Subject: Fork gripper for 148 mm pallets, 200 a year

Hello,

We build pallet-changing robots for spark-erosion machines and machining centres. Most go to technical colleges and public workshops that buy by tender, so we promise ten years of spares at a fixed price. We need a fork gripper that slides level into a round pallet's groove, lifts the pallet off its chuck and carries it to a shelf.

The pallets are of the EROWA ITS 148 pattern: 148 mm across, with a groove 12.2 mm high and 134 mm across at its floor. An R8 index rib stands in the groove at each quarter turn, its crest 69.6 mm from the centre. Nothing may hang below the groove. Pallet and work weigh up to 40 kg. They must stay put in a level emergency stop of 1 g, and when the air fails. Going in or out must not push even an empty pallet.

The wrist has a ball-lock receiver of the EROWA RCS kind: a 22 mm bore, room for a locking head 21.8 mm across with its crest 25 mm from the face, and two 10 mm locating holes 81 mm apart. It pulls with 7 kN. Its face must not open under the resting full load, with half as much again in hand. A central nozzle, 31.5 mm from the face, gives oiled air at 5 to 6 bar; there is no electric supply.

Please stay within 250 mm length including the shank, 200 mm width, 60 mm height and 1.6 kg. Expect erosion oil, coolant and fine debris, and a million openings. Seals and screws should be catalogue sizes that a workshop can change with hand tools.

We are aiming at 900 euros each, delivered in batches. We understand that you mill, turn, grind, erode, weld and cut sheet in house, and have suppliers for castings, forgings, mouldings, springs, gears, heat treatment and coatings.

Kind regards,
Purchasing, robot cells

# The design

**What has to be held**

The pallet weighs 400 N, and a 1 g stop adds 400 N level. Backwards and sideways a round seat can take that. Towards the open mouth only something movable can, because friction on the rim falls far short of the full weight.

The index ribs give a hold. Two fingers share the pull, 200 N each. On a vee flank at 30 degrees to the pull, each finger sees 200 / sin 30° = 400 N, of which 346 N pushes it outward.

A sprung catch without a drive would be cheapest. With equal flanks, though, a catch that holds 400 N also needs about 400 N to enter, and that shoves an empty pallet. So the fingers must draw back fully, and must shut without air.

**Where the works can go**

Beside a 148 mm pallet, the 200 mm width leaves 26 mm a side. That takes an arm with a flat finger inside it, but no cylinder. The drive therefore goes behind the pallet, and each finger becomes a lever. Its pivot is 74.5 mm behind the pallet's centre, and its tail is pushed 36 mm further back.

In a 1 g stop the flank force turns a finger with 28.2 N m. That puts 28.2 / 0.036 = 784 N on the tail, or about 817 N with the opening spring. Holding that directly at 5 bar would take a 46 mm cylinder for each finger, and it would let go when the air failed.

**One piston and a wedge**

One upright piston, 40 mm across, serves both fingers through two 6 mm rods. Its edge is a cam. A 50 degree ramp, measured from the axis, gives most of the rods' 3.2 mm stroke, and a 5 degree taper then locks them.

- A ramp alone would need 2 × 817 × tan 50° = 1,950 N of spring, while 6 bar lifts only 754 N.
- On the taper the rods push back with 2 × 817 × tan 5° = 143 N even without friction. The springs hold 151 N.
- At 5 bar the air lifts 628 N against 275 N of springs at the top of the 4.6 mm stroke.

A spring ahead of each pivot opens the finger. It pushes the rod in with 28 N or more, against 17 N of air on the rod's end at 6 bar.

**Springs for a million strokes**

Five pockets in the piston each hold a nested pair of springs, 27 N/mm in all. The outer spring, of 1.1 mm wire, reaches about 724 MPa with the coil's curvature counted. A single spring of the same rate and room, in 1.2 mm wire, would reach about 860 MPa, and 1.25 mm wire would go solid before the stroke ends. The pairs are wound opposite ways so that they can't mesh. A seat 1.8 mm deep in the cover gives them a length of 15.4 mm when locked.

**Fingers that leave the pallet alone**

Shut, each vee takes a rib and is sprung outward by 0.2 mm, so there is no play. The rib's crest then overlaps the nose by 2.7 mm. Open by 5 degrees, the whole finger stands behind the rim, and its back stays within the fork's width of 177 mm.

The finger is 5.8 mm thick. At its weakest section, across the 10 mm pivot bore, a 1 g stop gives about 270 MPa. 42CrMo4 at 48 HRC carries that easily and resists wear. The outline is the same from both faces, so one part turned over serves both sides.

The taper moves a rod by only 2.03 × tan 5° = 0.18 mm, and less between its rounded ends. Errors left by hardening would use that up. Vee, pad and tail are therefore ground from the bore after hardening, and the rods are ground to length.

**A fork that fits the groove**

The rim is 12 mm high, which leaves 0.2 mm in the groove. The seat is 148.4 mm across. The fork is 20 mm thick, with a 7 mm slot in each flank for the finger; that leaves a 3 mm cheek below and 10 mm above.

With 200 N on one arm beside the pallet's centre and only the upper cheek counted, the stress is highest about 40 mm back: 200 × 40 / (26 × 10² / 6) = 18 MPa. Steel would be 2.8 times as heavy, about 2 kg for the fork alone. It is 7075-T6, hard anodised against wear.

The lower cheek is too thin for a thread. The pivot is therefore a tapped, hardened sleeve, which its M5 screw draws up against a shoulder in the upper cheek. The screw can't pinch the slot.

**Getting the coupling above the groove**

The full load bends the coupling face with 400 × 0.177 = 71 N m. On a face 43 mm high that pries with 71 / 0.0209 = 3.4 kN. Centred on the fork's thickness, such a face would hang 11.5 mm below the fork's underside. So the spigot's axis is raised to 9 mm above the fork's top, in a separate block that sits on a tongue.

Price decides for two pieces. Cut as one, fork and block need nearly 5 kg of plate; apart, they need about 2.2 kg.

Four M8 bolts hold the tongue from below. Prying loads each with about 1.6 kN, against some 15 kN of preload at 25 N m. Wire inserts protect the block's M8 threads.

**Making 200 a year**

Fork, block and fingers are milled from plate and bar. Their working faces need machining anyway, so casting or forging tools would not pay. Cover, piston, rods, spigot, pins, sleeves and bushes are turned; the steel ones are hardened and ground where they fit or slide. Screws, dowels, inserts and O-rings are catalogue parts.

**Air and dirt**

There is no cable or hose. Air enters through a vented bolt in the spigot, goes down the block and runs along the tongue to the cylinder. O-rings close the joints. The finger slots are open, so oil and debris can leave, and the room above the piston breathes and drains through the fork's underside.

**Assembly and service**

The sealed piston goes onto its post, then the springs, then the cover. The free springs hold the cover 5.6 mm off its seat. M4 x 12 screws still enter by 3.4 mm, so no press is needed. Rods, finger springs and fingers go in from the flanks, then the sleeves from below. The finished block goes on last.

To change a rod seal, put a long M5 screw into the sleeve from above and tap the sleeve out downwards.

**Check against the request**

- Size: met, 227 × 177 × 50.5 mm within 250 × 200 × 60 mm.
- Mass: met by estimate, 1.4 kg of the 1.6 kg allowed; to be weighed.
- Nothing below the groove: met; the fork's underside is the lowest face.
- 40 kg at rest: met, with 18 MPa in the fork, where 7075-T6 yields above 400 MPa, and 1.6 kN a bolt against 15 kN of preload; a proof load of 800 N follows.
- 1 g stop, and loss of air: missed, as the robot can't tell whether the taper is reached. Once on the taper it holds by calculation, 151 N against 143 N, with springs at their nominal force and no help from friction (springs over 5% weak would need that help, so their force tolerance must be fixed before release); that is still to be tested with a pull of 800 N.
- No push on the pallet: met once the fingers are open, 4 mm clear of the ribs' crests (their opening is not shown yet, see below); the rim clears them by 1.6 mm. The robot must be taught within 0.2 mm sideways and 0.1 mm in height.
- Fit to the receiver: met on the sizes given, with a 21.8 mm head and 10 mm pins 81 mm apart.
- Coupling face: met, 7 / 3.4 = 2 times, where 1.5 is asked. A tall workpiece in a stop adds to this and needs its own check.
- Opening at 5 to 6 bar: not shown. The piston lifts by calculation, but at 6 bar each finger spring has only 28 - 17 = 11 N left for the friction of rod seal and pivot. That friction has to be worked out, then tested.
- A million openings: to be tested. The finger springs are the weak spot, at about 1,000 MPa; their fatigue between 830 and 1,000 MPa must be calculated before release.
- Oil, coolant and debris: to be tested. The blackened steel needs its oil film.
- Catalogue seals and screws, hand tools: met, with O-rings 37 × 1.5, 11 × 1.5 and 4 × 1 mm and M4 to M8 socket screws.
- Ten years of spares at a fixed price: not shown. Springs, heat treatment and coatings are bought in, so terms with their suppliers have to be settled.
- 900 euros: not costed; machining times and suppliers' prices must be added up before release. One piston, one finger for both sides, the split body and no sensors in the gripper serve it.

Two risks stay open. The lock needs rib crests within about 0.05 mm of 69.6 mm, so pallets should be measured first. Shutting may ask about 190 N with poor grease, against 220 N from the springs on the ramp, so the cam must stay greased.

Either one can leave the piston on its ramp, where a full pallet would slide out in a 1 g stop, and the robot wouldn't know. I won't release the gripper for carrying pallets until it can show the robot, before each carry, that the taper is reached; that adds to the price, and the model that follows lacks it.

Only the piston's height can tell, since the ramp begins 2 mm above its lowest place, while on the taper a rod moves less than 0.2 mm. A pin from the piston up through the cover could show it to a light barrier. Its seal has to be worked out: the cover is only 1.2 mm thick there, and with poor grease the springs have just 220 - 190 = 30 N to spare for friction. The buyer must also say where the cell can read such a pin before the pallet is carried off.

design.py (build123d, millimetres) builds the pieces and their assembly, and ends with product, the parts list, where each made piece names the folder of its shop programs. Its other words: bodies: what moves as one, the first standing still; joins: how the copies of a body hold; joints: a tree, each at 0 in the pose drawn; stops: copies that meet at the end of a range; followers: pushed along until they touch; springs: their two ends; order: each copy with the way it comes from, and how far; show: about six seconds of the product at work; stands: false if it is held, hung or bolted down; mounted: what a wall, door or bench holds; part_of: the larger machine; carries: the load of its use; yearly: how many are made in a year; spec: the ratings, loads, sizes and flows of such a product; drives: what moves each axis; tools: tool points with their payload.

FILE: design.py
"""Fork gripper for 148 mm round pallets: two fingers in a fork, locked by springs and opened by air, on a robot coupling."""
from math import cos, hypot, pi, radians, sin, tan

from build123d import *


# The origin lies under the pallet's centre; +x runs from the mouth to the coupling.
lead, small_lead = 0.5, 0.3  # lead-in chamfers of bores and shaft ends
ream_stock, ream_runout = 0.2, 0.6  # a blind reamed hole's pilot is so much narrower and deeper
tap_lead, tap_room = 3, 1.6  # pitches: a blind tap goes so far past the last full turn, and its core hole so far past the tap
coarse_pitch = {4: 0.7, 5: 0.8, 8: 1.25}
clear_hole = {4: 4.5, 5: 5.5, 8: 9}
cap_head = {5: (8.5, 4), 8: (13, 6)}  # ISO 4762: across the head, across the key's flats

# Pallet seat, for the EROWA ITS 148 pallet
# Rim and fingers need a groove 12.2 high and 134 across in the pallet; check it and its ribs against the pallets in use
pallet_d, pallet_play = 148, 0.4
rib_r, rib_crest_r = 8, 69.6  # an index rib stands in that groove at each quarter turn; two of them meet the vees
ledge_w, rim_h = 3, 12
seat_r = (pallet_d + pallet_play) / 2
rim_r = seat_r - ledge_w
rim_chamfer = 1
notch_w, notch_x, notch_r = 28, 77, 8

# Fork
fork_t, fork_w = 20, 177
fork_chamfer = 0.8
elbow_x, shoulder_x, rear_x, rear_w = 5.5, 100.5, 142.5, 117
corner_r, rear_corner_r = 6, 1.5
tip_angle, tip_r = 30, 1.5
flare_x, flare_angle = -11, 10
top_bevel_x, low_bevel_x, bevel_angle = 0, -12, 28
tongue_w, tongue_root_r = 78, 4.5
tongue_l, tongue_r = 22, 6  # the tongue's end, under the block

# Finger slots and pivots
slot_h, slot_z, slot_x, slot_floor = 7, 6.5, -8.5, 66.5
slot_chamfer = 0.5
pivot_x, pivot_y = 74.5, 73.5  # the two bores keep their distance within 0.02
pivot_bore_d, pivot_bore_h = 8, 13
pivot_screw_d, pivot_screw_l = 5, 12  # its length
pivot_cbore_d, pivot_cbore_depth = 10, 5.5
running = 0.04  # play of the ground sleeves and rods in their H7 bores
sleeve_d, sleeve_l = pivot_bore_d - running, 12.5
foot_press, foot_l = 0.04, 2.1  # the sleeve's foot is tight in the lower cheek, so it can't turn with its screw
bush_d, bush_press, bush_l, bush_flange_d, bush_flange_t = 10, 0.04, 3, 13, 0.5
bush_bore_d = 8.05  # loose; pressed in, it closes by 0.03 and leaves 0.06 of play on the sleeve

# Fingers; vee, pad and tail face are ground from the bore after hardening, each within 0.01
finger_play = 0.2
finger_t = slot_h - 2 * bush_flange_t - finger_play
swing = 5  # degrees from shut to the tail's stop
rib_lift = 0.2  # a seated rib springs the shut finger so far outward
vee_angle, vee_r = 30, 3  # the vee that takes the pallet's index rib
nose_x, nose_r, nose_angle, hump_r = -8.4, 2, 70, 12
finger_front_x = -9.8
finger_tip_y, finger_back_y, finger_knee_x = 75.5, 82, 4  # the back of the finger
pad_end_x, hub_relief = 63, 0.4  # the pad that lies on the slot's floor
tail_root, tail_l, tail_w, finger_corner_r = 20, 40, 6, 2

# Finger springs, in the slots' floors ahead of the pivots: they open the fingers when the piston lets the rods go
finger_spring_x, spring_hole_d, spring_hole_depth = 58, 6.8, 17.5
finger_spring_wire, finger_spring_d, finger_spring_coils, finger_spring_free = 1.1, 6.5, 11, 26

# Cover
cover_x, cover_d, cover_recess_d, cover_chamfer = 110.5, 60, 60.5, 0.3
cover_screw_pitch, cover_screw_d = 35, 4
cover_head_d, cover_key, cover_sink_d = 7.8, 2.5, 8.4  # DIN 7991 M4
cover_t, cover_screw_l = 3, 12
spring_seat_d, spring_seat_depth, spring_seat_r = 32, 1.8, 0.5  # the lock springs' seat in its underside; the ring round it stops the piston

# Cylinder, under the cover, with a post that guides the piston and is its lower stop
cylinder_d, cylinder_floor, cylinder_bored_z = 40, 2, 9.2
guide_d, guide_play, post_top, post_lead, post_flat = 7, 0.12, 9, 0.4, 0.6  # the flat lets air out of the piston's guide bore
vent_r, vent_w, vent_depth, drain_d = 25, 6, 0.2, 3  # the room above the piston breathes and drains here; the seal's lead-in runs on under it
seal_lead, seal_lead_angle = 0.4, 60  # lead-ins that an O-ring passes

# Piston: springs push it down, its ramp shuts the fingers and its taper locks them; air from below lifts it
piston_stroke, piston_h, piston_play, land_h = 4.6, 10, 0.1, 0.9
cam_d, cam_foot_d, cam_blend_r, lock_angle, ramp_angle = 39.7, 32.4, 1.5, 5, 50  # angles from the axis
lock_springs, lock_spring_r, pocket_d, pocket_depth, pocket_root_r = 5, 10.1, 10.6, 9, 0.5

# Lock springs: a nested pair in each pocket, ends closed and ground; the inner one is wound left-hand, so they can't mesh
lock_wire, lock_spring_d, lock_coils, lock_free = 1.1, 10, 6, 21
inner_wire, inner_spring_d, inner_coils = 0.8, 7.2, 8.5

# Push rods, from the piston to the fingers' tails; their inner ends have the angles of taper and ramp
# Both ends are ground, to a length within 0.01; the piston's taper is ground within 0.01 a side
rod_bore_d, rod_dome_r, rod_groove_at = 6, 20, 10
rod_flat_r, rod_face_r, rod_blend_r = 0.5, 2, 0.5
rod_d = rod_bore_d - running

# Air way: through the spigot's bolt, down out of the block into the tongue, and along it to the cylinder
air_x, air_d, bolt_vent_d, plug_d, plug_l, plug_sunk, plug_key = 152, 3, 2, 5, 6, 0.5, 2.5
air_bar, least_bar = 6, 5

# O-rings of NBR 70, as bore and cord, and their grooves
piston_ring, piston_groove_d, piston_groove_w = (37, 1.5), 37.5, 2
small_ring, rod_groove_d, rod_groove_w, port_seat_d, port_seat_depth = (4, 1), 4.35, 1.4, 6, 0.75
spigot_ring, spigot_ring_gap = (11, 1.5), 1.15

# Coupling block
joint_gap = 0.2
block_l, block_w, block_h, block_flat_w = 34, 106, 43, 59
block_angle, block_slope_l, block_chamfer, face_chamfer = 30, 23.5, 4.5, 0.6
block_x = rear_x + joint_gap
face_x = block_x + block_l
axis_z = 29  # the block is symmetric about the spigot's axis
recess_r, recess_mouth_r, recess_root_r = 5.5, 5, 1  # the recess for the tongue
bolt_d, bolt_l, bolt_cbore_d, bolt_cbore_depth = 8, 20, 14, 10
bolt_x, bolt_ys = 153.5, (29.5, 13.5)
dowel_d, dowel_l, dowel_x, dowel_y = 5, 16, 147.5, 21.5
dowel_in_fork, dowel_in_block = 8, 9  # depths of its holes
insert_d, insert_pitch, insert_l, insert_sunk = 9.62, 1.25, 12, 0.5  # DIN 8140 wire insert M8

# Spigot and side pins, for a ball-lock receiver of the EROWA RCS kind; check them against the receiver that is bought
# Its nozzle seals on the spigot's crown. A full load pries with 3.4 kN at the face's lower edge, and the receiver must pull twice that
pull_in = 7000  # N
head_d, spigot_l, head_arc_r, head_crest = 21.8, 31.5, 8, 25
collar_d, collar_l, collar_angle, neck_d, neck_r = 22, 7, 30, 15, 2
pilot_d, pilot_depth, relief_w, relief_depth = 14, 6, 1.2, 0.3
spigot_bolt_l, spigot_cbore_d, spigot_cbore_depth, spigot_cbore_r = 40, 14, 9, 0.5
slip = 0.02  # play of the ground pilots in their H7 seats
pin_y, pin_out = 40.5, 12
pin_d, pin_seat_depth, pin_bore_d, pin_taper_l, pin_end_d = 10, 5, 5.3, 3, 8.5
pin_screw_d, pin_screw_l = 5, 25  # the screw's length
knurl_ribs, knurl_r, knurl_depth = 18, 1.5, 0.1  # on the pin screws' heads

# Places that follow from the sizes
sides = (-1, 1)  # left, right
tongue_x = rear_x + tongue_l
tip_x = ((rim_r + flare_x * tan(radians(flare_angle)) - fork_w / 2 + elbow_x * tan(radians(tip_angle)))
         / (tan(radians(tip_angle)) + tan(radians(flare_angle))))
tip_y = rim_r + (flare_x - tip_x) * tan(radians(flare_angle))
pivots = [(pivot_x, side * pivot_y) for side in sides]
bolts = [(bolt_x, side * y) for y in bolt_ys for side in sides]
dowels = [(dowel_x, side * dowel_y) for side in sides]
cover_holes = [(a * cover_screw_pitch / 2, b * cover_screw_pitch / 2) for a in sides for b in sides]
cover_z = fork_t - cover_t
block_top, block_bottom = axis_z + block_h / 2, axis_z - block_h / 2
block_end_h = block_h - (block_w - block_flat_w) * tan(radians(block_angle))
pilot_l = pilot_depth - spigot_ring_gap
vee_y = rib_crest_r - rib_r + rib_r / cos(radians(vee_angle)) - rib_lift

# How deep the taps' tips go
cover_thread_depth = cover_screw_l - cover_t + tap_lead * coarse_pitch[cover_screw_d]
insert_thread_depth = insert_sunk + insert_l + tap_lead * insert_pitch
pin_thread_depth = pin_screw_l - pin_out - pin_seat_depth + tap_lead * coarse_pitch[pin_screw_d]
plug_thread_depth = plug_sunk + plug_l + tap_lead * coarse_pitch[plug_d]
spigot_hole_depth, air_hole_depth = face_x - air_x + air_d, tongue_x - cover_x - cylinder_d / 2 + 1

# The tail's inner face lies square to the rod, and its rounded end meets the slot's floor at full swing
floor_gap = pivot_y - slot_floor
hub_r = floor_gap - hub_relief
tail_end = Vector(tail_l, finger_corner_r - floor_gap).rotate(Axis.Z, swing) + Vector(finger_corner_r, -finger_corner_r)
tail_y = pivot_y + tail_end.Y
finger_spring_y = slot_floor - spring_hole_depth
rod_arm = cover_x - pivot_x
rod_stroke = (rod_arm * sin(radians(swing)) + (rod_dome_r - tail_end.Y) * (1 - cos(radians(swing)))) / cos(radians(swing))

# The piston's stroke runs over so much taper and so much ramp that the rods make theirs; heights from its underside
lock_slope, ramp_slope = tan(radians(lock_angle)), tan(radians(ramp_angle))
lock_l = (piston_stroke * ramp_slope - rod_stroke) / (ramp_slope - lock_slope)
piston_z = cover_z - piston_stroke - piston_h
cam_top = piston_h - land_h - piston_groove_w
knee_z = slot_z - piston_z + rod_face_r - lock_l
knee_r = cam_d / 2 - (cam_top - knee_z) * lock_slope
rod_y = cam_d / 2 - (piston_z + cam_top - slot_z - rod_flat_r) * lock_slope
rod_l = tail_y - rod_y
pockets = [(lock_spring_r * cos(radians(k * 360 / lock_springs)), lock_spring_r * sin(radians(k * 360 / lock_springs))) for k in range(lock_springs)]
lock_spring_z, spring_seat_z = piston_z + piston_h - pocket_depth, cover_z + spring_seat_depth


def corners(sketch, x, y):
    """The sketch's corners at (x, y) and (x, -y)."""
    return [v for v in sketch.vertices() if hypot(v.X - x, abs(v.Y) - abs(y)) < 0.01]


def both_halves(half):
    return half + [(x, -y) for x, y in reversed(half)]


def core_depth(thread_depth, pitch):
    """A blind thread's core hole runs on past it."""
    return thread_depth + tap_room * pitch


def drill(d, depth, mouth=0.0, angle=90):
    """A hole down from each current location, with a lead-in so wide at its mouth."""
    down = (Align.CENTER, Align.CENTER, Align.MAX)
    Cylinder(d / 2, depth, align=down, mode=Mode.SUBTRACT)
    if mouth:
        Cone(d / 2, d / 2 + mouth, mouth / tan(radians(angle / 2)), align=down, mode=Mode.SUBTRACT)


def ream(d, depth):
    drill(d, depth, lead)
    drill(d - ream_stock, depth + ream_runout)


def tap(d, pitch, depth, mouth=0.0):
    drill(d, depth, mouth)
    drill(round(d - pitch, 1), core_depth(depth, pitch))


def fork_outline(root_r=tongue_root_r):
    with BuildSketch() as plan:
        Polygon(*both_halves([(tongue_x, tongue_w / 2), (rear_x, tongue_w / 2), (rear_x, rear_w / 2), (shoulder_x, fork_w / 2),
                              (elbow_x, fork_w / 2), (tip_x, tip_y), (flare_x, rim_r), (0, rim_r)]), align=None)
        Circle(rim_r, mode=Mode.SUBTRACT)
        RectangleRounded(2 * notch_x, notch_w, notch_r, mode=Mode.SUBTRACT)
        fillet(corners(plan, elbow_x, fork_w / 2) + corners(plan, shoulder_x, fork_w / 2), corner_r)
        fillet(corners(plan, rear_x, rear_w / 2), rear_corner_r)
        fillet(corners(plan, rear_x, tongue_w / 2), root_r)
        fillet(corners(plan, tongue_x, tongue_w / 2), tongue_r)
        fillet(corners(plan, tip_x, tip_y), tip_r)
    return plan.sketch


def seat_outline():
    with BuildSketch() as plan:
        Circle(seat_r)
        Rectangle(seat_r, 2 * seat_r, align=(Align.MAX, Align.CENTER))
    return plan.sketch


def upper_outline():
    """The fork above its ledge, out to just past where the tips' bevel reaches the ledge."""
    end_x = top_bevel_x - (fork_t - rim_h) / tan(radians(bevel_angle)) - lead
    with BuildSketch() as plan:
        add(fork_outline())
        add(seat_outline(), mode=Mode.SUBTRACT)
        split(bisect_by=Plane.YZ.offset(end_x))
    return plan.sketch


def post_outline():
    with BuildSketch() as plan:
        with Locations((cover_x, 0)):
            Circle((guide_d - guide_play) / 2)
        split(bisect_by=Plane.YZ.offset(cover_x + guide_d / 2 - post_flat), keep=Keep.BOTTOM)
    return plan.sketch


def make_fork():
    with BuildPart() as fork:
        # The rim enters the pallet's groove; the seat above it holds the pallet's flange
        extrude(fork_outline(), amount=rim_h, dir=(0, 0, 1))
        extrude(Plane.XY.offset(rim_h) * upper_outline(), amount=fork_t - rim_h, dir=(0, 0, 1))
        for face in (0, -1):
            chamfer(fork.faces().sort_by(Axis.Z)[face].edges(), fork_chamfer)

        # Bevels that lead the tips into the groove
        with BuildSketch(Plane.XZ):
            Polygon((top_bevel_x, fork_t), (tip_x, fork_t), (tip_x, fork_t - (top_bevel_x - tip_x) * tan(radians(bevel_angle))), align=None)
            Polygon((low_bevel_x, 0), (tip_x, (low_bevel_x - tip_x) * tan(radians(bevel_angle))), (tip_x, 0), align=None)
        extrude(amount=fork_w, both=True, mode=Mode.SUBTRACT)
        ledge = fork.edges().filter_by_position(Axis.Z, rim_h - 0.001, rim_h + 0.001)
        chamfer([e for e in ledge if hypot(max(e.center().X, 0), e.center().Y) < rim_r + rim_chamfer], rim_chamfer)

        # Finger slots, open to the flanks; in their floors the push rods' bores and the finger springs' holes
        for side in sides:
            floor = Plane((0, side * slot_floor, slot_z), x_dir=(1, 0, 0), z_dir=(0, side, 0))
            with BuildSketch(floor):
                SlotCenterPoint((rear_x, 0), (slot_x, 0), slot_h)
            extrude(amount=fork_w / 2, mode=Mode.SUBTRACT)
            with BuildSketch(Plane.YZ):
                with Locations((side * (fork_w / 2 + slot_h / 2), slot_z)):
                    RegularPolygon(slot_h + slot_chamfer, 4)
                with Locations((side * (fork_w / 2 - slot_chamfer), slot_z)):
                    Rectangle(2 * slot_h, 2 * fork_t, align=(Align.MIN if side > 0 else Align.MAX, Align.CENTER), mode=Mode.INTERSECT)
            extrude(amount=rear_x, mode=Mode.SUBTRACT)
            with Locations(floor), Locations((cover_x, 0)):
                drill(rod_bore_d, slot_floor - cam_foot_d / 2, seal_lead, seal_lead_angle)
            with Locations(floor), Locations((finger_spring_x, 0)):
                drill(spring_hole_d, spring_hole_depth)

        # Cover recess; under it the cylinder with its post and vent, and the cover's threads
        with Locations((cover_x, 0, fork_t)):
            drill(cover_recess_d, cover_t, small_lead)
        with Locations((cover_x, 0, cover_z)):
            drill(cylinder_d, cover_z - cylinder_bored_z, seal_lead, seal_lead_angle)
            drill(cylinder_d - ream_stock, cover_z - cylinder_floor)
        extrude(post_outline(), amount=post_top, dir=(0, 0, 1))
        chamfer(fork.faces().filter_by_position(Axis.Z, post_top - 0.001, post_top + 0.001).filter_by(Plane.XY).edges(), post_lead)
        with BuildSketch(Plane.XY.offset(cover_z)):
            SlotCenterPoint((cover_x - cylinder_d / 2, 0), (cover_x - vent_r, 0), vent_w)
        extrude(amount=-vent_depth, mode=Mode.SUBTRACT)
        with Locations((cover_x - vent_r, 0, cover_z)):
            drill(drain_d, cover_z)
        with Locations((cover_x, 0, cover_z)), Locations(cover_holes):
            tap(cover_screw_d, coarse_pitch[cover_screw_d], cover_thread_depth, small_lead)

        # Pivots: screw head above, sleeve from below
        with Locations([(x, y, fork_t) for x, y in pivots]):
            drill(pivot_cbore_d, pivot_cbore_depth, lead)
            drill(clear_hole[pivot_screw_d], fork_t)
        with Locations([Location((x, y, 0), (180, 0, 0)) for x, y in pivots]):
            drill(pivot_bore_d, pivot_bore_h, lead)

        # Tongue: bolts from below, and dowels
        with Locations([Location((x, y, 0), (180, 0, 0)) for x, y in bolts]):
            drill(bolt_cbore_d, bolt_cbore_depth, lead)
            drill(clear_hole[bolt_d], fork_t)
        with Locations([(x, y, fork_t) for x, y in dowels]):
            ream(dowel_d, dowel_in_fork)

        # Air way: down from the port seal's seat, and in from the tongue's end, where a plug shuts it
        with Locations((air_x, 0, fork_t)):
            drill(port_seat_d, port_seat_depth)
            drill(air_d, fork_t - slot_z)
        with Locations(Location((tongue_x, 0, slot_z), (0, 90, 0))):
            drill(plug_d, plug_thread_depth, small_lead)
            drill(plug_d - coarse_pitch[plug_d], air_hole_depth)
    return fork.part


def block_section():
    """Seen along the coupling's axis, about that axis."""
    with BuildSketch() as section:
        Polygon(*both_halves([(block_w / 2, block_end_h / 2), (block_flat_w / 2, block_h / 2),
                              (-block_flat_w / 2, block_h / 2), (-block_w / 2, block_end_h / 2)]), align=None)
    return section.sketch


def recess_outline():
    """The room for the fork's tongue; it runs out through the block's front."""
    end, half = tongue_x + joint_gap, tongue_w / 2 + joint_gap
    wing = half + recess_mouth_r + 1
    with BuildSketch() as plan:
        Polygon(*both_halves([(end, half), (block_x, half), (block_x, wing), (block_x - tongue_l, wing)]), align=None)
        fillet(corners(plan, end, half), recess_r)
        fillet(corners(plan, block_x, half), recess_mouth_r)
    return plan.sketch


def tongue_room():
    with BuildPart() as room:
        extrude(recess_outline(), amount=fork_t, dir=(0, 0, 1))
        fillet([e for e in room.edges().group_by(Axis.Z)[-1] if e.center().X > block_x - 0.001], recess_root_r)
    return room.part


def make_coupling_block():
    rear_face = Plane((face_x, 0, axis_z), x_dir=(0, 1, 0), z_dir=(1, 0, 0))
    with BuildPart() as block:
        extrude(rear_face * block_section(), amount=block_l, dir=(-1, 0, 0))
        chamfer(block.faces().sort_by(Axis.X)[-1].edges(), face_chamfer)

        # Front slope and front corners
        with BuildSketch(Plane.XZ):
            Polygon((block_x + block_slope_l, block_top), (block_x, block_top),
                    (block_x, block_top - block_slope_l * tan(radians(block_angle))), align=None)
        extrude(amount=block_w, both=True, mode=Mode.SUBTRACT)
        with BuildSketch():
            with Locations([(block_x, side * block_w / 2) for side in sides]):
                RegularPolygon(block_chamfer, 4)
        extrude(amount=block_top, mode=Mode.SUBTRACT)

        # Recess for the tongue, with threads for the inserts and holes for the dowels and the air
        add(tongue_room(), mode=Mode.SUBTRACT)
        with Locations([Location((x, y, fork_t), (180, 0, 0)) for x, y in bolts]):
            tap(insert_d, insert_pitch, insert_thread_depth, lead)
        with Locations([Location((x, y, fork_t), (180, 0, 0)) for x, y in dowels]):
            ream(dowel_d, dowel_in_block)
        with Locations(Location((air_x, 0, fork_t), (180, 0, 0))):
            drill(air_d, axis_z - fork_t)

        # Coupling face: seats of the spigot and the side pins
        with Locations(rear_face):
            drill(pilot_d, pilot_depth, lead)
            drill(insert_d, pilot_depth + insert_thread_depth)
            drill(round(insert_d - insert_pitch, 1), spigot_hole_depth)
            with Locations([(side * pin_y, 0) for side in sides]):
                drill(pin_d, pin_seat_depth, lead)
                tap(pin_screw_d, coarse_pitch[pin_screw_d], pin_seat_depth + pin_thread_depth)
    return block.part


def finger_outline(root_r=vee_r, stock=0.0):
    """The right finger about its pivot; turned over, it is the left one. Stock stands on vee, pad and tail face."""
    def at(x, y):
        return x - pivot_x, y - pivot_y

    flank = tan(radians(vee_angle))
    apex_y, pad_y, face_y = vee_y - stock / cos(radians(vee_angle)), slot_floor - stock, tail_end.Y - stock
    nose_y = apex_y + nose_x * flank
    nose, vee, hump = at(nose_x, nose_y), at(0, apex_y), at((apex_y - pad_y) / flank, pad_y)
    brow = at(finger_front_x, nose_y + (nose_x - finger_front_x) * tan(radians(nose_angle)))
    tip, knee, back = at(finger_front_x, finger_tip_y), at(finger_knee_x, finger_back_y), at(pivot_x + hub_r, finger_back_y)
    root, heel, tail_top = (tail_root, face_y), (tail_end.X, face_y), (tail_end.X, tail_end.Y + tail_w)
    with BuildSketch() as plan:
        Polygon((0, -hub_r), root, heel, tail_top, back, knee, tip, brow, nose, vee, hump, at(pad_end_x, pad_y), align=None)
        for corner, radius in ((nose, nose_r), (vee, root_r), (hump, hump_r), (brow, finger_corner_r), (tip, finger_corner_r),
                               (root, hump_r), (heel, finger_corner_r), (tail_top, finger_corner_r), (knee, hump_r), (back, hump_r)):
            fillet(plan.vertices().sort_by_distance((*corner, 0))[0], radius)
    return plan.sketch


def make_finger():
    with BuildPart() as finger:
        extrude(finger_outline(), amount=finger_t / 2, both=True)
        with Locations((0, 0, finger_t / 2), Location((0, 0, -finger_t / 2), (180, 0, 0))):
            drill(bush_d, finger_t, small_lead)
    return finger.part


def make_cover():
    with BuildPart() as cover:
        with BuildSketch():
            Circle(cover_d / 2)
        extrude(amount=cover_t)
        chamfer(cover.edges().filter_by(GeomType.CIRCLE), cover_chamfer)
        with Locations(Location((0, 0, 0), (180, 0, 0))):
            drill(spring_seat_d, spring_seat_depth, lead)
        fillet(cover.edges().filter_by_position(Axis.Z, spring_seat_depth - 0.001, spring_seat_depth + 0.001), spring_seat_r)
        with Locations([(x, y, cover_t) for x, y in cover_holes]):
            CounterSinkHole(clear_hole[cover_screw_d] / 2, cover_sink_d / 2, counter_sink_angle=90)
    return cover.part


def spigot_profile():
    """Half section (radius, height); the coupling face lies at height 0."""
    pilot_r, collar_r, waist_r = (pilot_d - slip) / 2, (collar_d - slip) / 2, neck_d / 2
    bore_r, cbore_r, floor = clear_hole[bolt_d] / 2, spigot_cbore_d / 2, spigot_l - spigot_cbore_depth
    foot, arc_centre = -pilot_l, head_d / 2 - head_arc_r
    neck_start = (waist_r, collar_l + (collar_r - waist_r) / tan(radians(collar_angle)))
    neck_end = (waist_r, head_crest - (head_arc_r ** 2 - (waist_r - arc_centre) ** 2) ** 0.5)
    crown = (arc_centre + (head_arc_r ** 2 - (spigot_l - head_crest) ** 2) ** 0.5, spigot_l)
    with BuildSketch() as profile:
        with BuildLine():
            Polyline(crown, (cbore_r, spigot_l), (cbore_r, floor), (bore_r, floor), (bore_r, foot), (pilot_r - small_lead, foot),
                     (pilot_r, foot + small_lead), (pilot_r, -relief_w), (pilot_r - relief_depth, -relief_w), (pilot_r - relief_depth, 0),
                     (collar_r, 0), (collar_r, collar_l), neck_start, neck_end)
            ThreePointArc(neck_end, (head_d / 2, head_crest), crown)
        make_face()
        fillet([profile.vertices().sort_by_distance((*p, 0))[0] for p in (neck_start, neck_end)], neck_r)
        fillet(profile.vertices().sort_by_distance((cbore_r, floor, 0))[0], spigot_cbore_r)
    return profile.sketch


def make_spigot():
    with BuildPart() as spigot:
        revolve(Plane.XZ * spigot_profile(), Axis.Z)
    return spigot.part


def make_side_pin():
    r, bore_r = (pin_d - slip) / 2, pin_bore_d / 2
    with BuildPart() as pin:
        with BuildSketch(Plane.XZ):
            Polygon((bore_r, -pin_seat_depth), (r - lead, -pin_seat_depth), (r, lead - pin_seat_depth), (r, pin_out - pin_taper_l),
                    (pin_end_d / 2, pin_out), (bore_r, pin_out), align=None)
        revolve(axis=Axis.Z)
    return pin.part


def make_pivot_sleeve():
    r, foot_r = sleeve_d / 2, (pivot_bore_d + foot_press) / 2
    with BuildPart() as sleeve:
        with BuildSketch(Plane.XZ):
            Polygon((0, 0), (foot_r, 0), (foot_r, foot_l), (r, foot_l + small_lead), (r, sleeve_l - lead), (r - lead, sleeve_l),
                    (0, sleeve_l), align=None)
        revolve(axis=Axis.Z)
        with Locations((0, 0, sleeve_l)):
            drill(pivot_screw_d, sleeve_l, small_lead)
    return sleeve.part


def piston_profile():
    """Half section (radius, height)."""
    land_r, groove_r, guide_depth = (cylinder_d - piston_play) / 2, piston_groove_d / 2, post_top - piston_z
    ramp_foot = knee_z - (knee_r - cam_foot_d / 2) / ramp_slope
    with BuildSketch() as profile:
        Polygon((0, guide_depth), (guide_d / 2, guide_depth), (guide_d / 2, small_lead), (guide_d / 2 + small_lead, 0),
                (cam_foot_d / 2, 0), (cam_foot_d / 2, ramp_foot), (knee_r, knee_z), (cam_d / 2, cam_top),
                (groove_r, cam_top), (groove_r, piston_h - land_h), (land_r, piston_h - land_h), (land_r, piston_h), (0, piston_h), align=None)
        fillet(corners(profile, knee_r, knee_z), cam_blend_r)
        fillet(corners(profile, guide_d / 2, guide_depth), pocket_root_r)
    return profile.sketch


def make_piston():
    with BuildPart() as piston:
        revolve(Plane.XZ * piston_profile(), Axis.Z)
        with Locations((0, 0, piston_h)), Locations(pockets):
            drill(pocket_d, pocket_depth, small_lead)
        fillet(piston.edges().filter_by_position(Axis.Z, piston_h - pocket_depth - 0.001, piston_h - pocket_depth + 0.001), pocket_root_r)
    return piston.part


def rod_profile():
    """Half section (radius, height); the piston's end lies at height 0."""
    r, dome_rim, groove_z = rod_d / 2, rod_d / 2 - small_lead, rod_l - rod_groove_at
    rim_z = rod_l - rod_dome_r + (rod_dome_r ** 2 - dome_rim ** 2) ** 0.5
    edge = (rod_face_r, (rod_face_r - rod_flat_r) * lock_slope)
    with BuildSketch() as profile:
        with BuildLine():
            Polyline((0, rod_l), (0, 0), (rod_flat_r, 0), edge, (r, edge[1] + (r - rod_face_r) * ramp_slope),
                     (r, groove_z - rod_groove_w), (rod_groove_d / 2, groove_z - rod_groove_w), (rod_groove_d / 2, groove_z), (r, groove_z),
                     (r, rim_z - small_lead), (dome_rim, rim_z))
            RadiusArc((dome_rim, rim_z), (0, rod_l), -rod_dome_r)
        make_face()
        fillet(corners(profile, *edge), rod_blend_r)
    return profile.sketch


def make_push_rod():
    with BuildPart() as rod:
        revolve(Plane.XZ * rod_profile(), Axis.Z)
    return rod.part


def coil_spring(outer_d, wire, fitted):
    with BuildPart() as spring:
        with BuildSketch():
            Circle(outer_d / 2)
            Circle(outer_d / 2 - wire, mode=Mode.SUBTRACT)
        extrude(amount=fitted)
    return spring.part


def make_finger_spring():
    return coil_spring(finger_spring_d, finger_spring_wire, spring_hole_depth)


def make_lock_spring():
    return coil_spring(lock_spring_d, lock_wire, spring_seat_z - lock_spring_z)


def make_inner_lock_spring():
    return coil_spring(inner_spring_d, inner_wire, spring_seat_z - lock_spring_z)


def make_thrust_bush():
    with BuildPart() as bush:
        with BuildSketch():
            Circle(bush_flange_d / 2)
        extrude(amount=bush_flange_t)
        with BuildSketch():
            Circle((bush_d + bush_press) / 2)
        extrude(amount=bush_flange_t - bush_l)
        chamfer(bush.edges().sort_by(Axis.Z)[0], small_lead)
        with Locations((0, 0, bush_flange_t)):
            drill(bush_bore_d, bush_l, small_lead)
    return bush.part


def make_thread_insert():
    with BuildPart() as insert:
        with BuildSketch():
            Circle(insert_d / 2)
            Circle(bolt_d / 2, mode=Mode.SUBTRACT)
        extrude(amount=insert_l)
    return insert.part


def make_dowel():
    with BuildPart() as dowel:
        with BuildSketch():
            Circle(dowel_d / 2)
        extrude(amount=dowel_l)
        chamfer(dowel.edges().filter_by(GeomType.CIRCLE), dowel_d / 10)
    return dowel.part


def make_o_ring(bore, cord):
    with BuildPart() as ring:
        Torus((bore + cord) / 2, cord / 2)
    return ring.part


def make_air_plug():
    with BuildPart() as plug:
        with BuildSketch():
            Circle(plug_d / 2)
        extrude(amount=-plug_l)
        chamfer(plug.edges().sort_by(Axis.Z)[0], plug_d / 10)
        with BuildSketch():
            RegularPolygon(plug_key / 2, 6, major_radius=False)
        extrude(amount=-plug_d / 2, mode=Mode.SUBTRACT)
    return plug.part


def make_cap_screw(d, length, knurled=False, vented=False):
    across, key = cap_head[d]
    with BuildPart() as screw:
        with BuildSketch():
            Circle(across / 2)
        extrude(amount=d)
        with BuildSketch():
            Circle(d / 2)
        extrude(amount=-length)
        rims = screw.edges().filter_by(GeomType.CIRCLE).sort_by(Axis.Z)
        chamfer([rims[0], rims[-1]], d / 10)
        with BuildSketch(Plane.XY.offset(d)):
            RegularPolygon(key / 2, 6, major_radius=False)
        extrude(amount=-0.55 * d, mode=Mode.SUBTRACT)
        if knurled:
            with BuildSketch():
                with PolarLocations(across / 2 + knurl_r - knurl_depth, knurl_ribs):
                    Circle(knurl_r)
            extrude(amount=d, mode=Mode.SUBTRACT)
        if vented:
            Hole(bolt_vent_d / 2)
    return screw.part


def make_cover_screw():
    r, head_r, rim = cover_screw_d / 2, cover_head_d / 2, (cover_sink_d - cover_head_d) / 2
    with BuildPart() as screw:
        with BuildSketch(Plane.XZ):
            Polygon((0, 0), (0, -cover_screw_l), (r - small_lead, -cover_screw_l), (r, small_lead - cover_screw_l),
                    (r, r - head_r - rim), (head_r, -rim), (head_r, 0), align=None)
        revolve(axis=Axis.Z)
        with BuildSketch():
            RegularPolygon(cover_key / 2, 6, major_radius=False)
        extrude(amount=-0.45 * cover_screw_d, mode=Mode.SUBTRACT)
    return screw.part


def outward(side, y, x=cover_x):
    """Level with the fingers, with z pointing to that side's flank."""
    return Location((x, side * y, slot_z), (-side * 90, 0, 0))


def rearward(out, y=0):
    """So far out of the coupling face, with z pointing to the robot."""
    return Location((face_x + out, y, axis_z), (0, 90, 0))


if __name__ == "__main__":
    finger, sleeve, bush, rod = make_finger(), make_pivot_sleeve(), make_thrust_bush(), make_push_rod()
    finger_spring, lock_spring, inner_spring, side_pin = make_finger_spring(), make_lock_spring(), make_inner_lock_spring(), make_side_pin()
    insert, dowel, cover_screw = make_thread_insert(), make_dowel(), make_cover_screw()
    pivot_screw = make_cap_screw(pivot_screw_d, pivot_screw_l)
    pin_screw = make_cap_screw(pin_screw_d, pin_screw_l, knurled=True)
    block_bolt, spigot_bolt = make_cap_screw(bolt_d, bolt_l), make_cap_screw(bolt_d, spigot_bolt_l, vented=True)
    small_seal = make_o_ring(*small_ring)
    assembly = Compound(children=[
        Location((0, 0, 0)) * make_fork(),  # Fork-1
        Location((0, 0, 0)) * make_coupling_block(),  # Coupling block-1
        Location((cover_x, 0, cover_z)) * make_cover(),  # Cover-1
        *[Location((cover_x + x, y, fork_t)) * cover_screw for x, y in cover_holes],  # Cover screw
        Location((pivot_x, -pivot_y, slot_z), (180, 0, 0)) * finger,  # Finger-1
        Location((pivot_x, pivot_y, slot_z)) * finger,  # Finger-2
        *[Location((x, y, slot_z + up * finger_t / 2), (90 - up * 90, 0, 0)) * bush for x, y in pivots for up in sides],  # Thrust bush
        *[Location((x, y, pivot_bore_h - sleeve_l)) * sleeve for x, y in pivots],  # Pivot sleeve
        *[Location((x, y, fork_t - pivot_cbore_depth)) * pivot_screw for x, y in pivots],  # Pivot screw
        *[outward(side, rod_y) * rod for side in sides],  # Push rod
        *[outward(side, tail_y - rod_groove_at - rod_groove_w / 2) * small_seal for side in sides],  # Small seal
        Location((air_x, 0, fork_t - port_seat_depth / 2)) * small_seal,  # Small seal-3
        Location((cover_x, 0, piston_z)) * make_piston(),  # Piston-1
        Location((cover_x, 0, piston_z + cam_top + piston_groove_w / 2)) * make_o_ring(*piston_ring),  # Piston seal-1
        *[Location((cover_x + x, y, lock_spring_z)) * lock_spring for x, y in pockets],  # Lock spring
        *[Location((cover_x + x, y, lock_spring_z)) * inner_spring for x, y in pockets],  # Inner lock spring
        Location((tongue_x - plug_sunk, 0, slot_z), (0, 90, 0)) * make_air_plug(),  # Air plug-1
        *[outward(side, finger_spring_y, finger_spring_x) * finger_spring for side in sides],  # Finger spring
        *[Location((x, y, fork_t - dowel_in_fork)) * dowel for x, y in dowels],  # Dowel
        *[Location((x, y, fork_t + insert_sunk)) * insert for x, y in bolts],  # Thread insert
        rearward(-pilot_depth - insert_sunk - insert_l) * insert,  # Thread insert-5
        *[Location((x, y, bolt_cbore_depth), (180, 0, 0)) * block_bolt for x, y in bolts],  # Block bolt
        rearward(-pilot_l - spigot_ring_gap / 2) * make_o_ring(*spigot_ring),  # Spigot seal-1
        rearward(0) * make_spigot(),  # Spigot-1
        rearward(spigot_l - spigot_cbore_depth) * spigot_bolt,  # Spigot bolt-1
        *[rearward(0, side * pin_y) * side_pin for side in sides],  # Side pin
        *[rearward(pin_out, side * pin_y) * pin_screw for side in sides],  # Pin screw
    ])


def copies(name, count):
    return [f"{name}-{n + 1}" for n in range(count)]


def thread(male, d, pitch, start, end):
    return {"male": male, "d": d, "pitch": pitch, "from": [0, 0, start], "to": [0, 0, end]}


def seal(ring):
    return {"bought": "ORING {:g}x{:g}".format(*ring), "material": "rubber NBR", "finish": "black rubber"}


def thrust(bar):
    return round(bar / 10 * pi * cylinder_d ** 2 / 4)


arms = [(1, "left", -1), (2, "right", 1)]
bushes = {1: ["Thrust bush-1", "Thrust bush-2"], 2: ["Thrust bush-3", "Thrust bush-4"]}

# Supply: oiled air at 5 to 6 bar, from a 3/2 valve on the robot, through the spigot. There is no electric part, and no cable.
# With air, the piston lifts against 275 N of springs and the noses draw back behind the rim: pallets go in and out untouched.
# Without air, as at an emergency stop or on the parking place, 150 N of springs wedge the taper between the rods.
# The taper locks itself: a pull on the pallet can't lift the piston, and only bends the fingers.
product = {
    "name": "Fork gripper for 148 mm pallets",
    "yearly": 200,
    "pieces": {
        "Fork": {"folder": "fork", "material": "aluminium 7075-T6", "finish": "#2e3032 anodised aluminium"},
        "Coupling block": {"folder": "coupling_block", "material": "aluminium 6061-T6", "finish": "#a82a3c anodised aluminium"},
        "Cover": {"folder": "cover", "material": "aluminium 6061-T6", "finish": "aluminium"},
        "Finger": {"folder": "finger", "material": "alloy steel 42CrMo4", "finish": "blackened steel"},
        "Pivot sleeve": {"folder": "pivot_sleeve", "material": "case-hardening steel 16MnCr5", "finish": "blackened steel"},
        "Push rod": {"folder": "push_rod", "material": "stainless steel 420", "finish": "stainless steel"},
        "Piston": {"folder": "piston", "material": "alloy steel 42CrMo4", "finish": "blackened steel"},
        "Lock spring": {"folder": "lock_spring", "material": "spring steel", "finish": "blackened steel"},
        "Inner lock spring": {"folder": "inner_lock_spring", "material": "spring steel", "finish": "blackened steel"},
        "Finger spring": {"folder": "finger_spring", "material": "spring steel", "finish": "blackened steel"},
        "Thrust bush": {"folder": "thrust_bush", "material": "phosphor bronze", "finish": "bronze"},
        "Spigot": {"folder": "spigot", "material": "stainless steel 420", "finish": "stainless steel"},
        "Side pin": {"folder": "side_pin", "material": "stainless steel 420", "finish": "stainless steel"},
        "Thread insert": {"bought": f"DIN 8140 wire thread insert M{bolt_d} x {insert_l}", "material": "stainless steel 304", "finish": "stainless steel", "grams": 1.3,
                          "threads": [thread(True, insert_d, insert_pitch, insert_l, 0), thread(False, bolt_d, coarse_pitch[bolt_d], 0, insert_l)]},
        "Cover screw": {"bought": f"DIN 7991 countersunk socket screw M{cover_screw_d}x{cover_screw_l}", "material": "bolt steel 23MnB4",
                        "finish": "blackened steel", "grams": 1,
                        "threads": [thread(True, cover_screw_d, coarse_pitch[cover_screw_d], (cover_screw_d - cover_sink_d) / 2, -cover_screw_l)]},
        "Pivot screw": {"bought": f"ISO4762 M{pivot_screw_d}x{pivot_screw_l}", "finish": "blackened steel"},
        "Pin screw": {"bought": f"ISO4762 M{pin_screw_d}x{pin_screw_l}", "finish": "stainless steel"},
        "Block bolt": {"bought": f"ISO4762 M{bolt_d}x{bolt_l}", "finish": "blackened steel"},
        "Spigot bolt": {"bought": f"vented socket cap screw M{bolt_d}x{spigot_bolt_l}, class 10.9", "material": "bolt steel 23MnB4",
                        "finish": "blackened steel", "grams": 22, "threads": [thread(True, bolt_d, coarse_pitch[bolt_d], 0, -spigot_bolt_l)]},
        "Air plug": {"bought": f"ISO4026 M{plug_d}x{plug_l}", "finish": "stainless steel"},
        "Piston seal": seal(piston_ring),
        "Small seal": seal(small_ring),
        "Spigot seal": seal(spigot_ring),
        "Dowel": {"bought": f"ISO2338 {dowel_d}x{dowel_l}"},
    },
    "bodies": {
        "frame": ["Fork-1", "Coupling block-1"],
        **{f"{name} finger": [f"Finger-{n}", *bushes[n]] for n, name, side in arms},
        **{f"{name} rod": [f"Push rod-{n}", f"Small seal-{n}"] for n, name, side in arms},
        "piston": ["Piston-1", "Piston seal-1"],
    },
    "joins": [*[[bush_copy, f"Finger-{n}", "press"] for n in bushes for bush_copy in bushes[n]],
              *[[sleeve_copy, "Fork-1", "press"] for sleeve_copy in copies("Pivot sleeve", 2)]],
    "joints": [
        {"name": "piston", "type": "slide", "on": "frame", "moves": "piston", "at": [cover_x, 0, slot_z], "axis": [0, 0, 1], "range": [0, piston_stroke]},
        *[{"name": f"{name} finger", "type": "hinge", "on": "frame", "moves": f"{name} finger",
           "at": [pivot_x, side * pivot_y, slot_z], "axis": [0, 0, -side], "range": [0, swing]} for n, name, side in arms],
        *[{"name": f"{name} rod", "type": "slide", "on": "frame", "moves": f"{name} rod",
           "at": [cover_x, side * slot_floor, slot_z], "axis": [0, -side, 0], "range": [0, rod_stroke]} for n, name, side in arms],
    ],
    "drives": [{"joint": "piston", "by": ["Fork-1", "Piston-1"], "rated": thrust(least_bar), "peak": thrust(air_bar), "speed": 20}],
    "stops": [
        {"joint": "piston", "at": 0, "between": ["Piston-1", "Fork-1"]},
        {"joint": "piston", "at": piston_stroke, "between": ["Piston-1", "Cover-1"]},
        *[{"joint": f"{name} finger", "at": end, "between": [f"Finger-{n}", "Fork-1"]} for n, name, side in arms for end in (0, swing)],
    ],
    "followers": [
        *[{"joint": f"{name} rod", "between": [f"Push rod-{n}", "Piston-1"], "toward": 1} for n, name, side in arms],
        *[{"joint": f"{name} finger", "between": [f"Finger-{n}", f"Push rod-{n}"], "toward": 1} for n, name, side in arms],
    ],
    "springs": [
        *[{"copy": f"Finger spring-{n}", "from": ["frame", [finger_spring_x, side * finger_spring_y, slot_z]],
           "to": [f"{name} finger", [finger_spring_x, side * slot_floor, slot_z]]} for n, name, side in arms],
        *[{"copy": spring_copy, "from": ["piston", [cover_x + x, y, lock_spring_z]], "to": ["frame", [cover_x + x, y, spring_seat_z]]}
          for name in ("Lock spring", "Inner lock spring") for spring_copy, (x, y) in zip(copies(name, lock_springs), pockets)],
    ],
    # Every screw takes medium threadlocker: M4 2 N m, M5 4 N m, M8 25 N m; the plug takes thread sealant.
    # Pivots, rods, piston, springs and seals are greased.
    "order": [
        {"put": ["Fork-1"]},
        {"put": copies("Dowel", 2), "from": [0, 0, 1], "travel": 25},
        {"put": ["Air plug-1"], "from": [1, 0, 0], "travel": 12},
        {"group": "sealed piston", "steps": [{"put": ["Piston-1"]}, {"put": ["Piston seal-1"], "from": [0, 0, 1], "travel": 8}]},
        {"put": ["@sealed piston"], "from": [0, 0, 1], "travel": 25},
        {"put": copies("Lock spring", lock_springs), "from": [0, 0, 1], "travel": 25},
        {"put": copies("Inner lock spring", lock_springs), "from": [0, 0, 1], "travel": 25},
        # The cover's screws take hold while the springs are still free, and draw it down
        {"put": ["Cover-1"], "from": [0, 0, 1], "travel": 15},
        {"put": copies("Cover screw", 4), "from": [0, 0, 1], "travel": 15},
        # A finger lies against the slot's floor and front end; its sleeve's lead-in then draws the bores in line
        *[step for n, name, side in arms for step in (
            {"group": f"{name} sealed rod", "steps": [{"put": [f"Push rod-{n}"]}, {"put": [f"Small seal-{n}"], "from": [0, side, 0], "travel": 15}]},
            {"put": [f"@{name} sealed rod"], "from": [0, side, 0], "travel": 75},
            {"put": [f"Finger spring-{n}"], "from": [0, side, 0], "travel": 45},
            {"group": f"{name} lever", "steps": [{"put": [f"Finger-{n}"]},
                                                 {"put": [bushes[n][0]], "from": [0, 0, -1], "travel": 8},
                                                 {"put": [bushes[n][1]], "from": [0, 0, 1], "travel": 8}]},
            {"put": [f"@{name} lever"], "from": [0, side, 0], "travel": 30},
            {"put": [f"Pivot sleeve-{n}"], "from": [0, 0, -1], "travel": 20},
            {"put": [f"Pivot screw-{n}"], "from": [0, 0, 1], "travel": 25})],
        {"put": ["Small seal-3"], "from": [0, 0, 1], "travel": 8},
        {"group": "coupling", "steps": [
            {"put": ["Coupling block-1"]},
            {"put": copies("Thread insert", 4), "from": [0, 0, -1], "travel": 30},
            {"put": ["Thread insert-5"], "from": [1, 0, 0], "travel": 25},
            {"put": ["Spigot seal-1"], "from": [1, 0, 0], "travel": 12},
            {"put": ["Spigot-1", *copies("Side pin", 2)], "from": [1, 0, 0], "travel": 15},
            {"put": ["Spigot bolt-1", *copies("Pin screw", 2)], "from": [1, 0, 0], "travel": 55}]},
        {"put": ["@coupling"], "from": [0, 0, 1], "travel": 30},
        {"put": copies("Block bolt", 4), "from": [0, 0, -1], "travel": 35},
    ],
    # Air opens the fingers for a pallet; vented, they shut and lock for the carry; then they open to set it down, and shut again
    "show": [
        {"move": {"piston": piston_stroke}, "seconds": 1},
        {"move": {"piston": piston_stroke}, "seconds": 0.7},
        {"move": {"piston": 0}, "seconds": 0.8},
        {"move": {"piston": 0}, "seconds": 1.2},
        {"move": {"piston": piston_stroke}, "seconds": 1},
        {"move": {"piston": piston_stroke}, "seconds": 0.5},
        {"move": {"piston": 0}, "seconds": 0.8},
    ],
    "tools": [{"on": "Fork-1", "at": [0, 0, rim_h], "payload_kg": 40}],
    "carries": [{"on": ["Fork-1"], "newtons": 400}],
    "stands": False,
    "mounted": ["Coupling block-1"],  # the wrist holds the spigot, and by it draws the block against its face
    "part_of": "pallet-changing robot",
    "spec": {
        "size": [227, fork_w, block_top],
        "grams": 1400,
        "loads": [{"on": "Fork-1", "newtons": 400, "way": [0, 0, -1], "at": [0, 0, rim_h]},
                  {"on": "Spigot-1", "newtons": pull_in, "way": [1, 0, 0], "at": [face_x + head_crest, 0, axis_z]},
                  # A full pallet, stopped at 1 g, presses on the nose's flank of each vee
                  *[{"on": f"Finger-{n}", "newtons": 400, "way": [-sin(radians(vee_angle)), side * cos(radians(vee_angle)), 0],
                     "at": [-rib_r * sin(radians(vee_angle)), side * (vee_y - rib_r * sin(radians(vee_angle)) * tan(radians(vee_angle))), slot_z]}
                    for n, name, side in arms]],
        "work": [{"drive": "piston", "by": "fluid", "out": f"{name} finger", "travel": swing, "rated": thrust(least_bar)} for n, name, side in arms],
        "flows": [{"of": "air", "bar": air_bar, "in": [face_x + spigot_l - spigot_cbore_depth, 0, axis_z],
                   "out": [cover_x + cylinder_d / 2 - 2, 0, cylinder_floor + 1], "bore": bolt_vent_d}],
    },
}
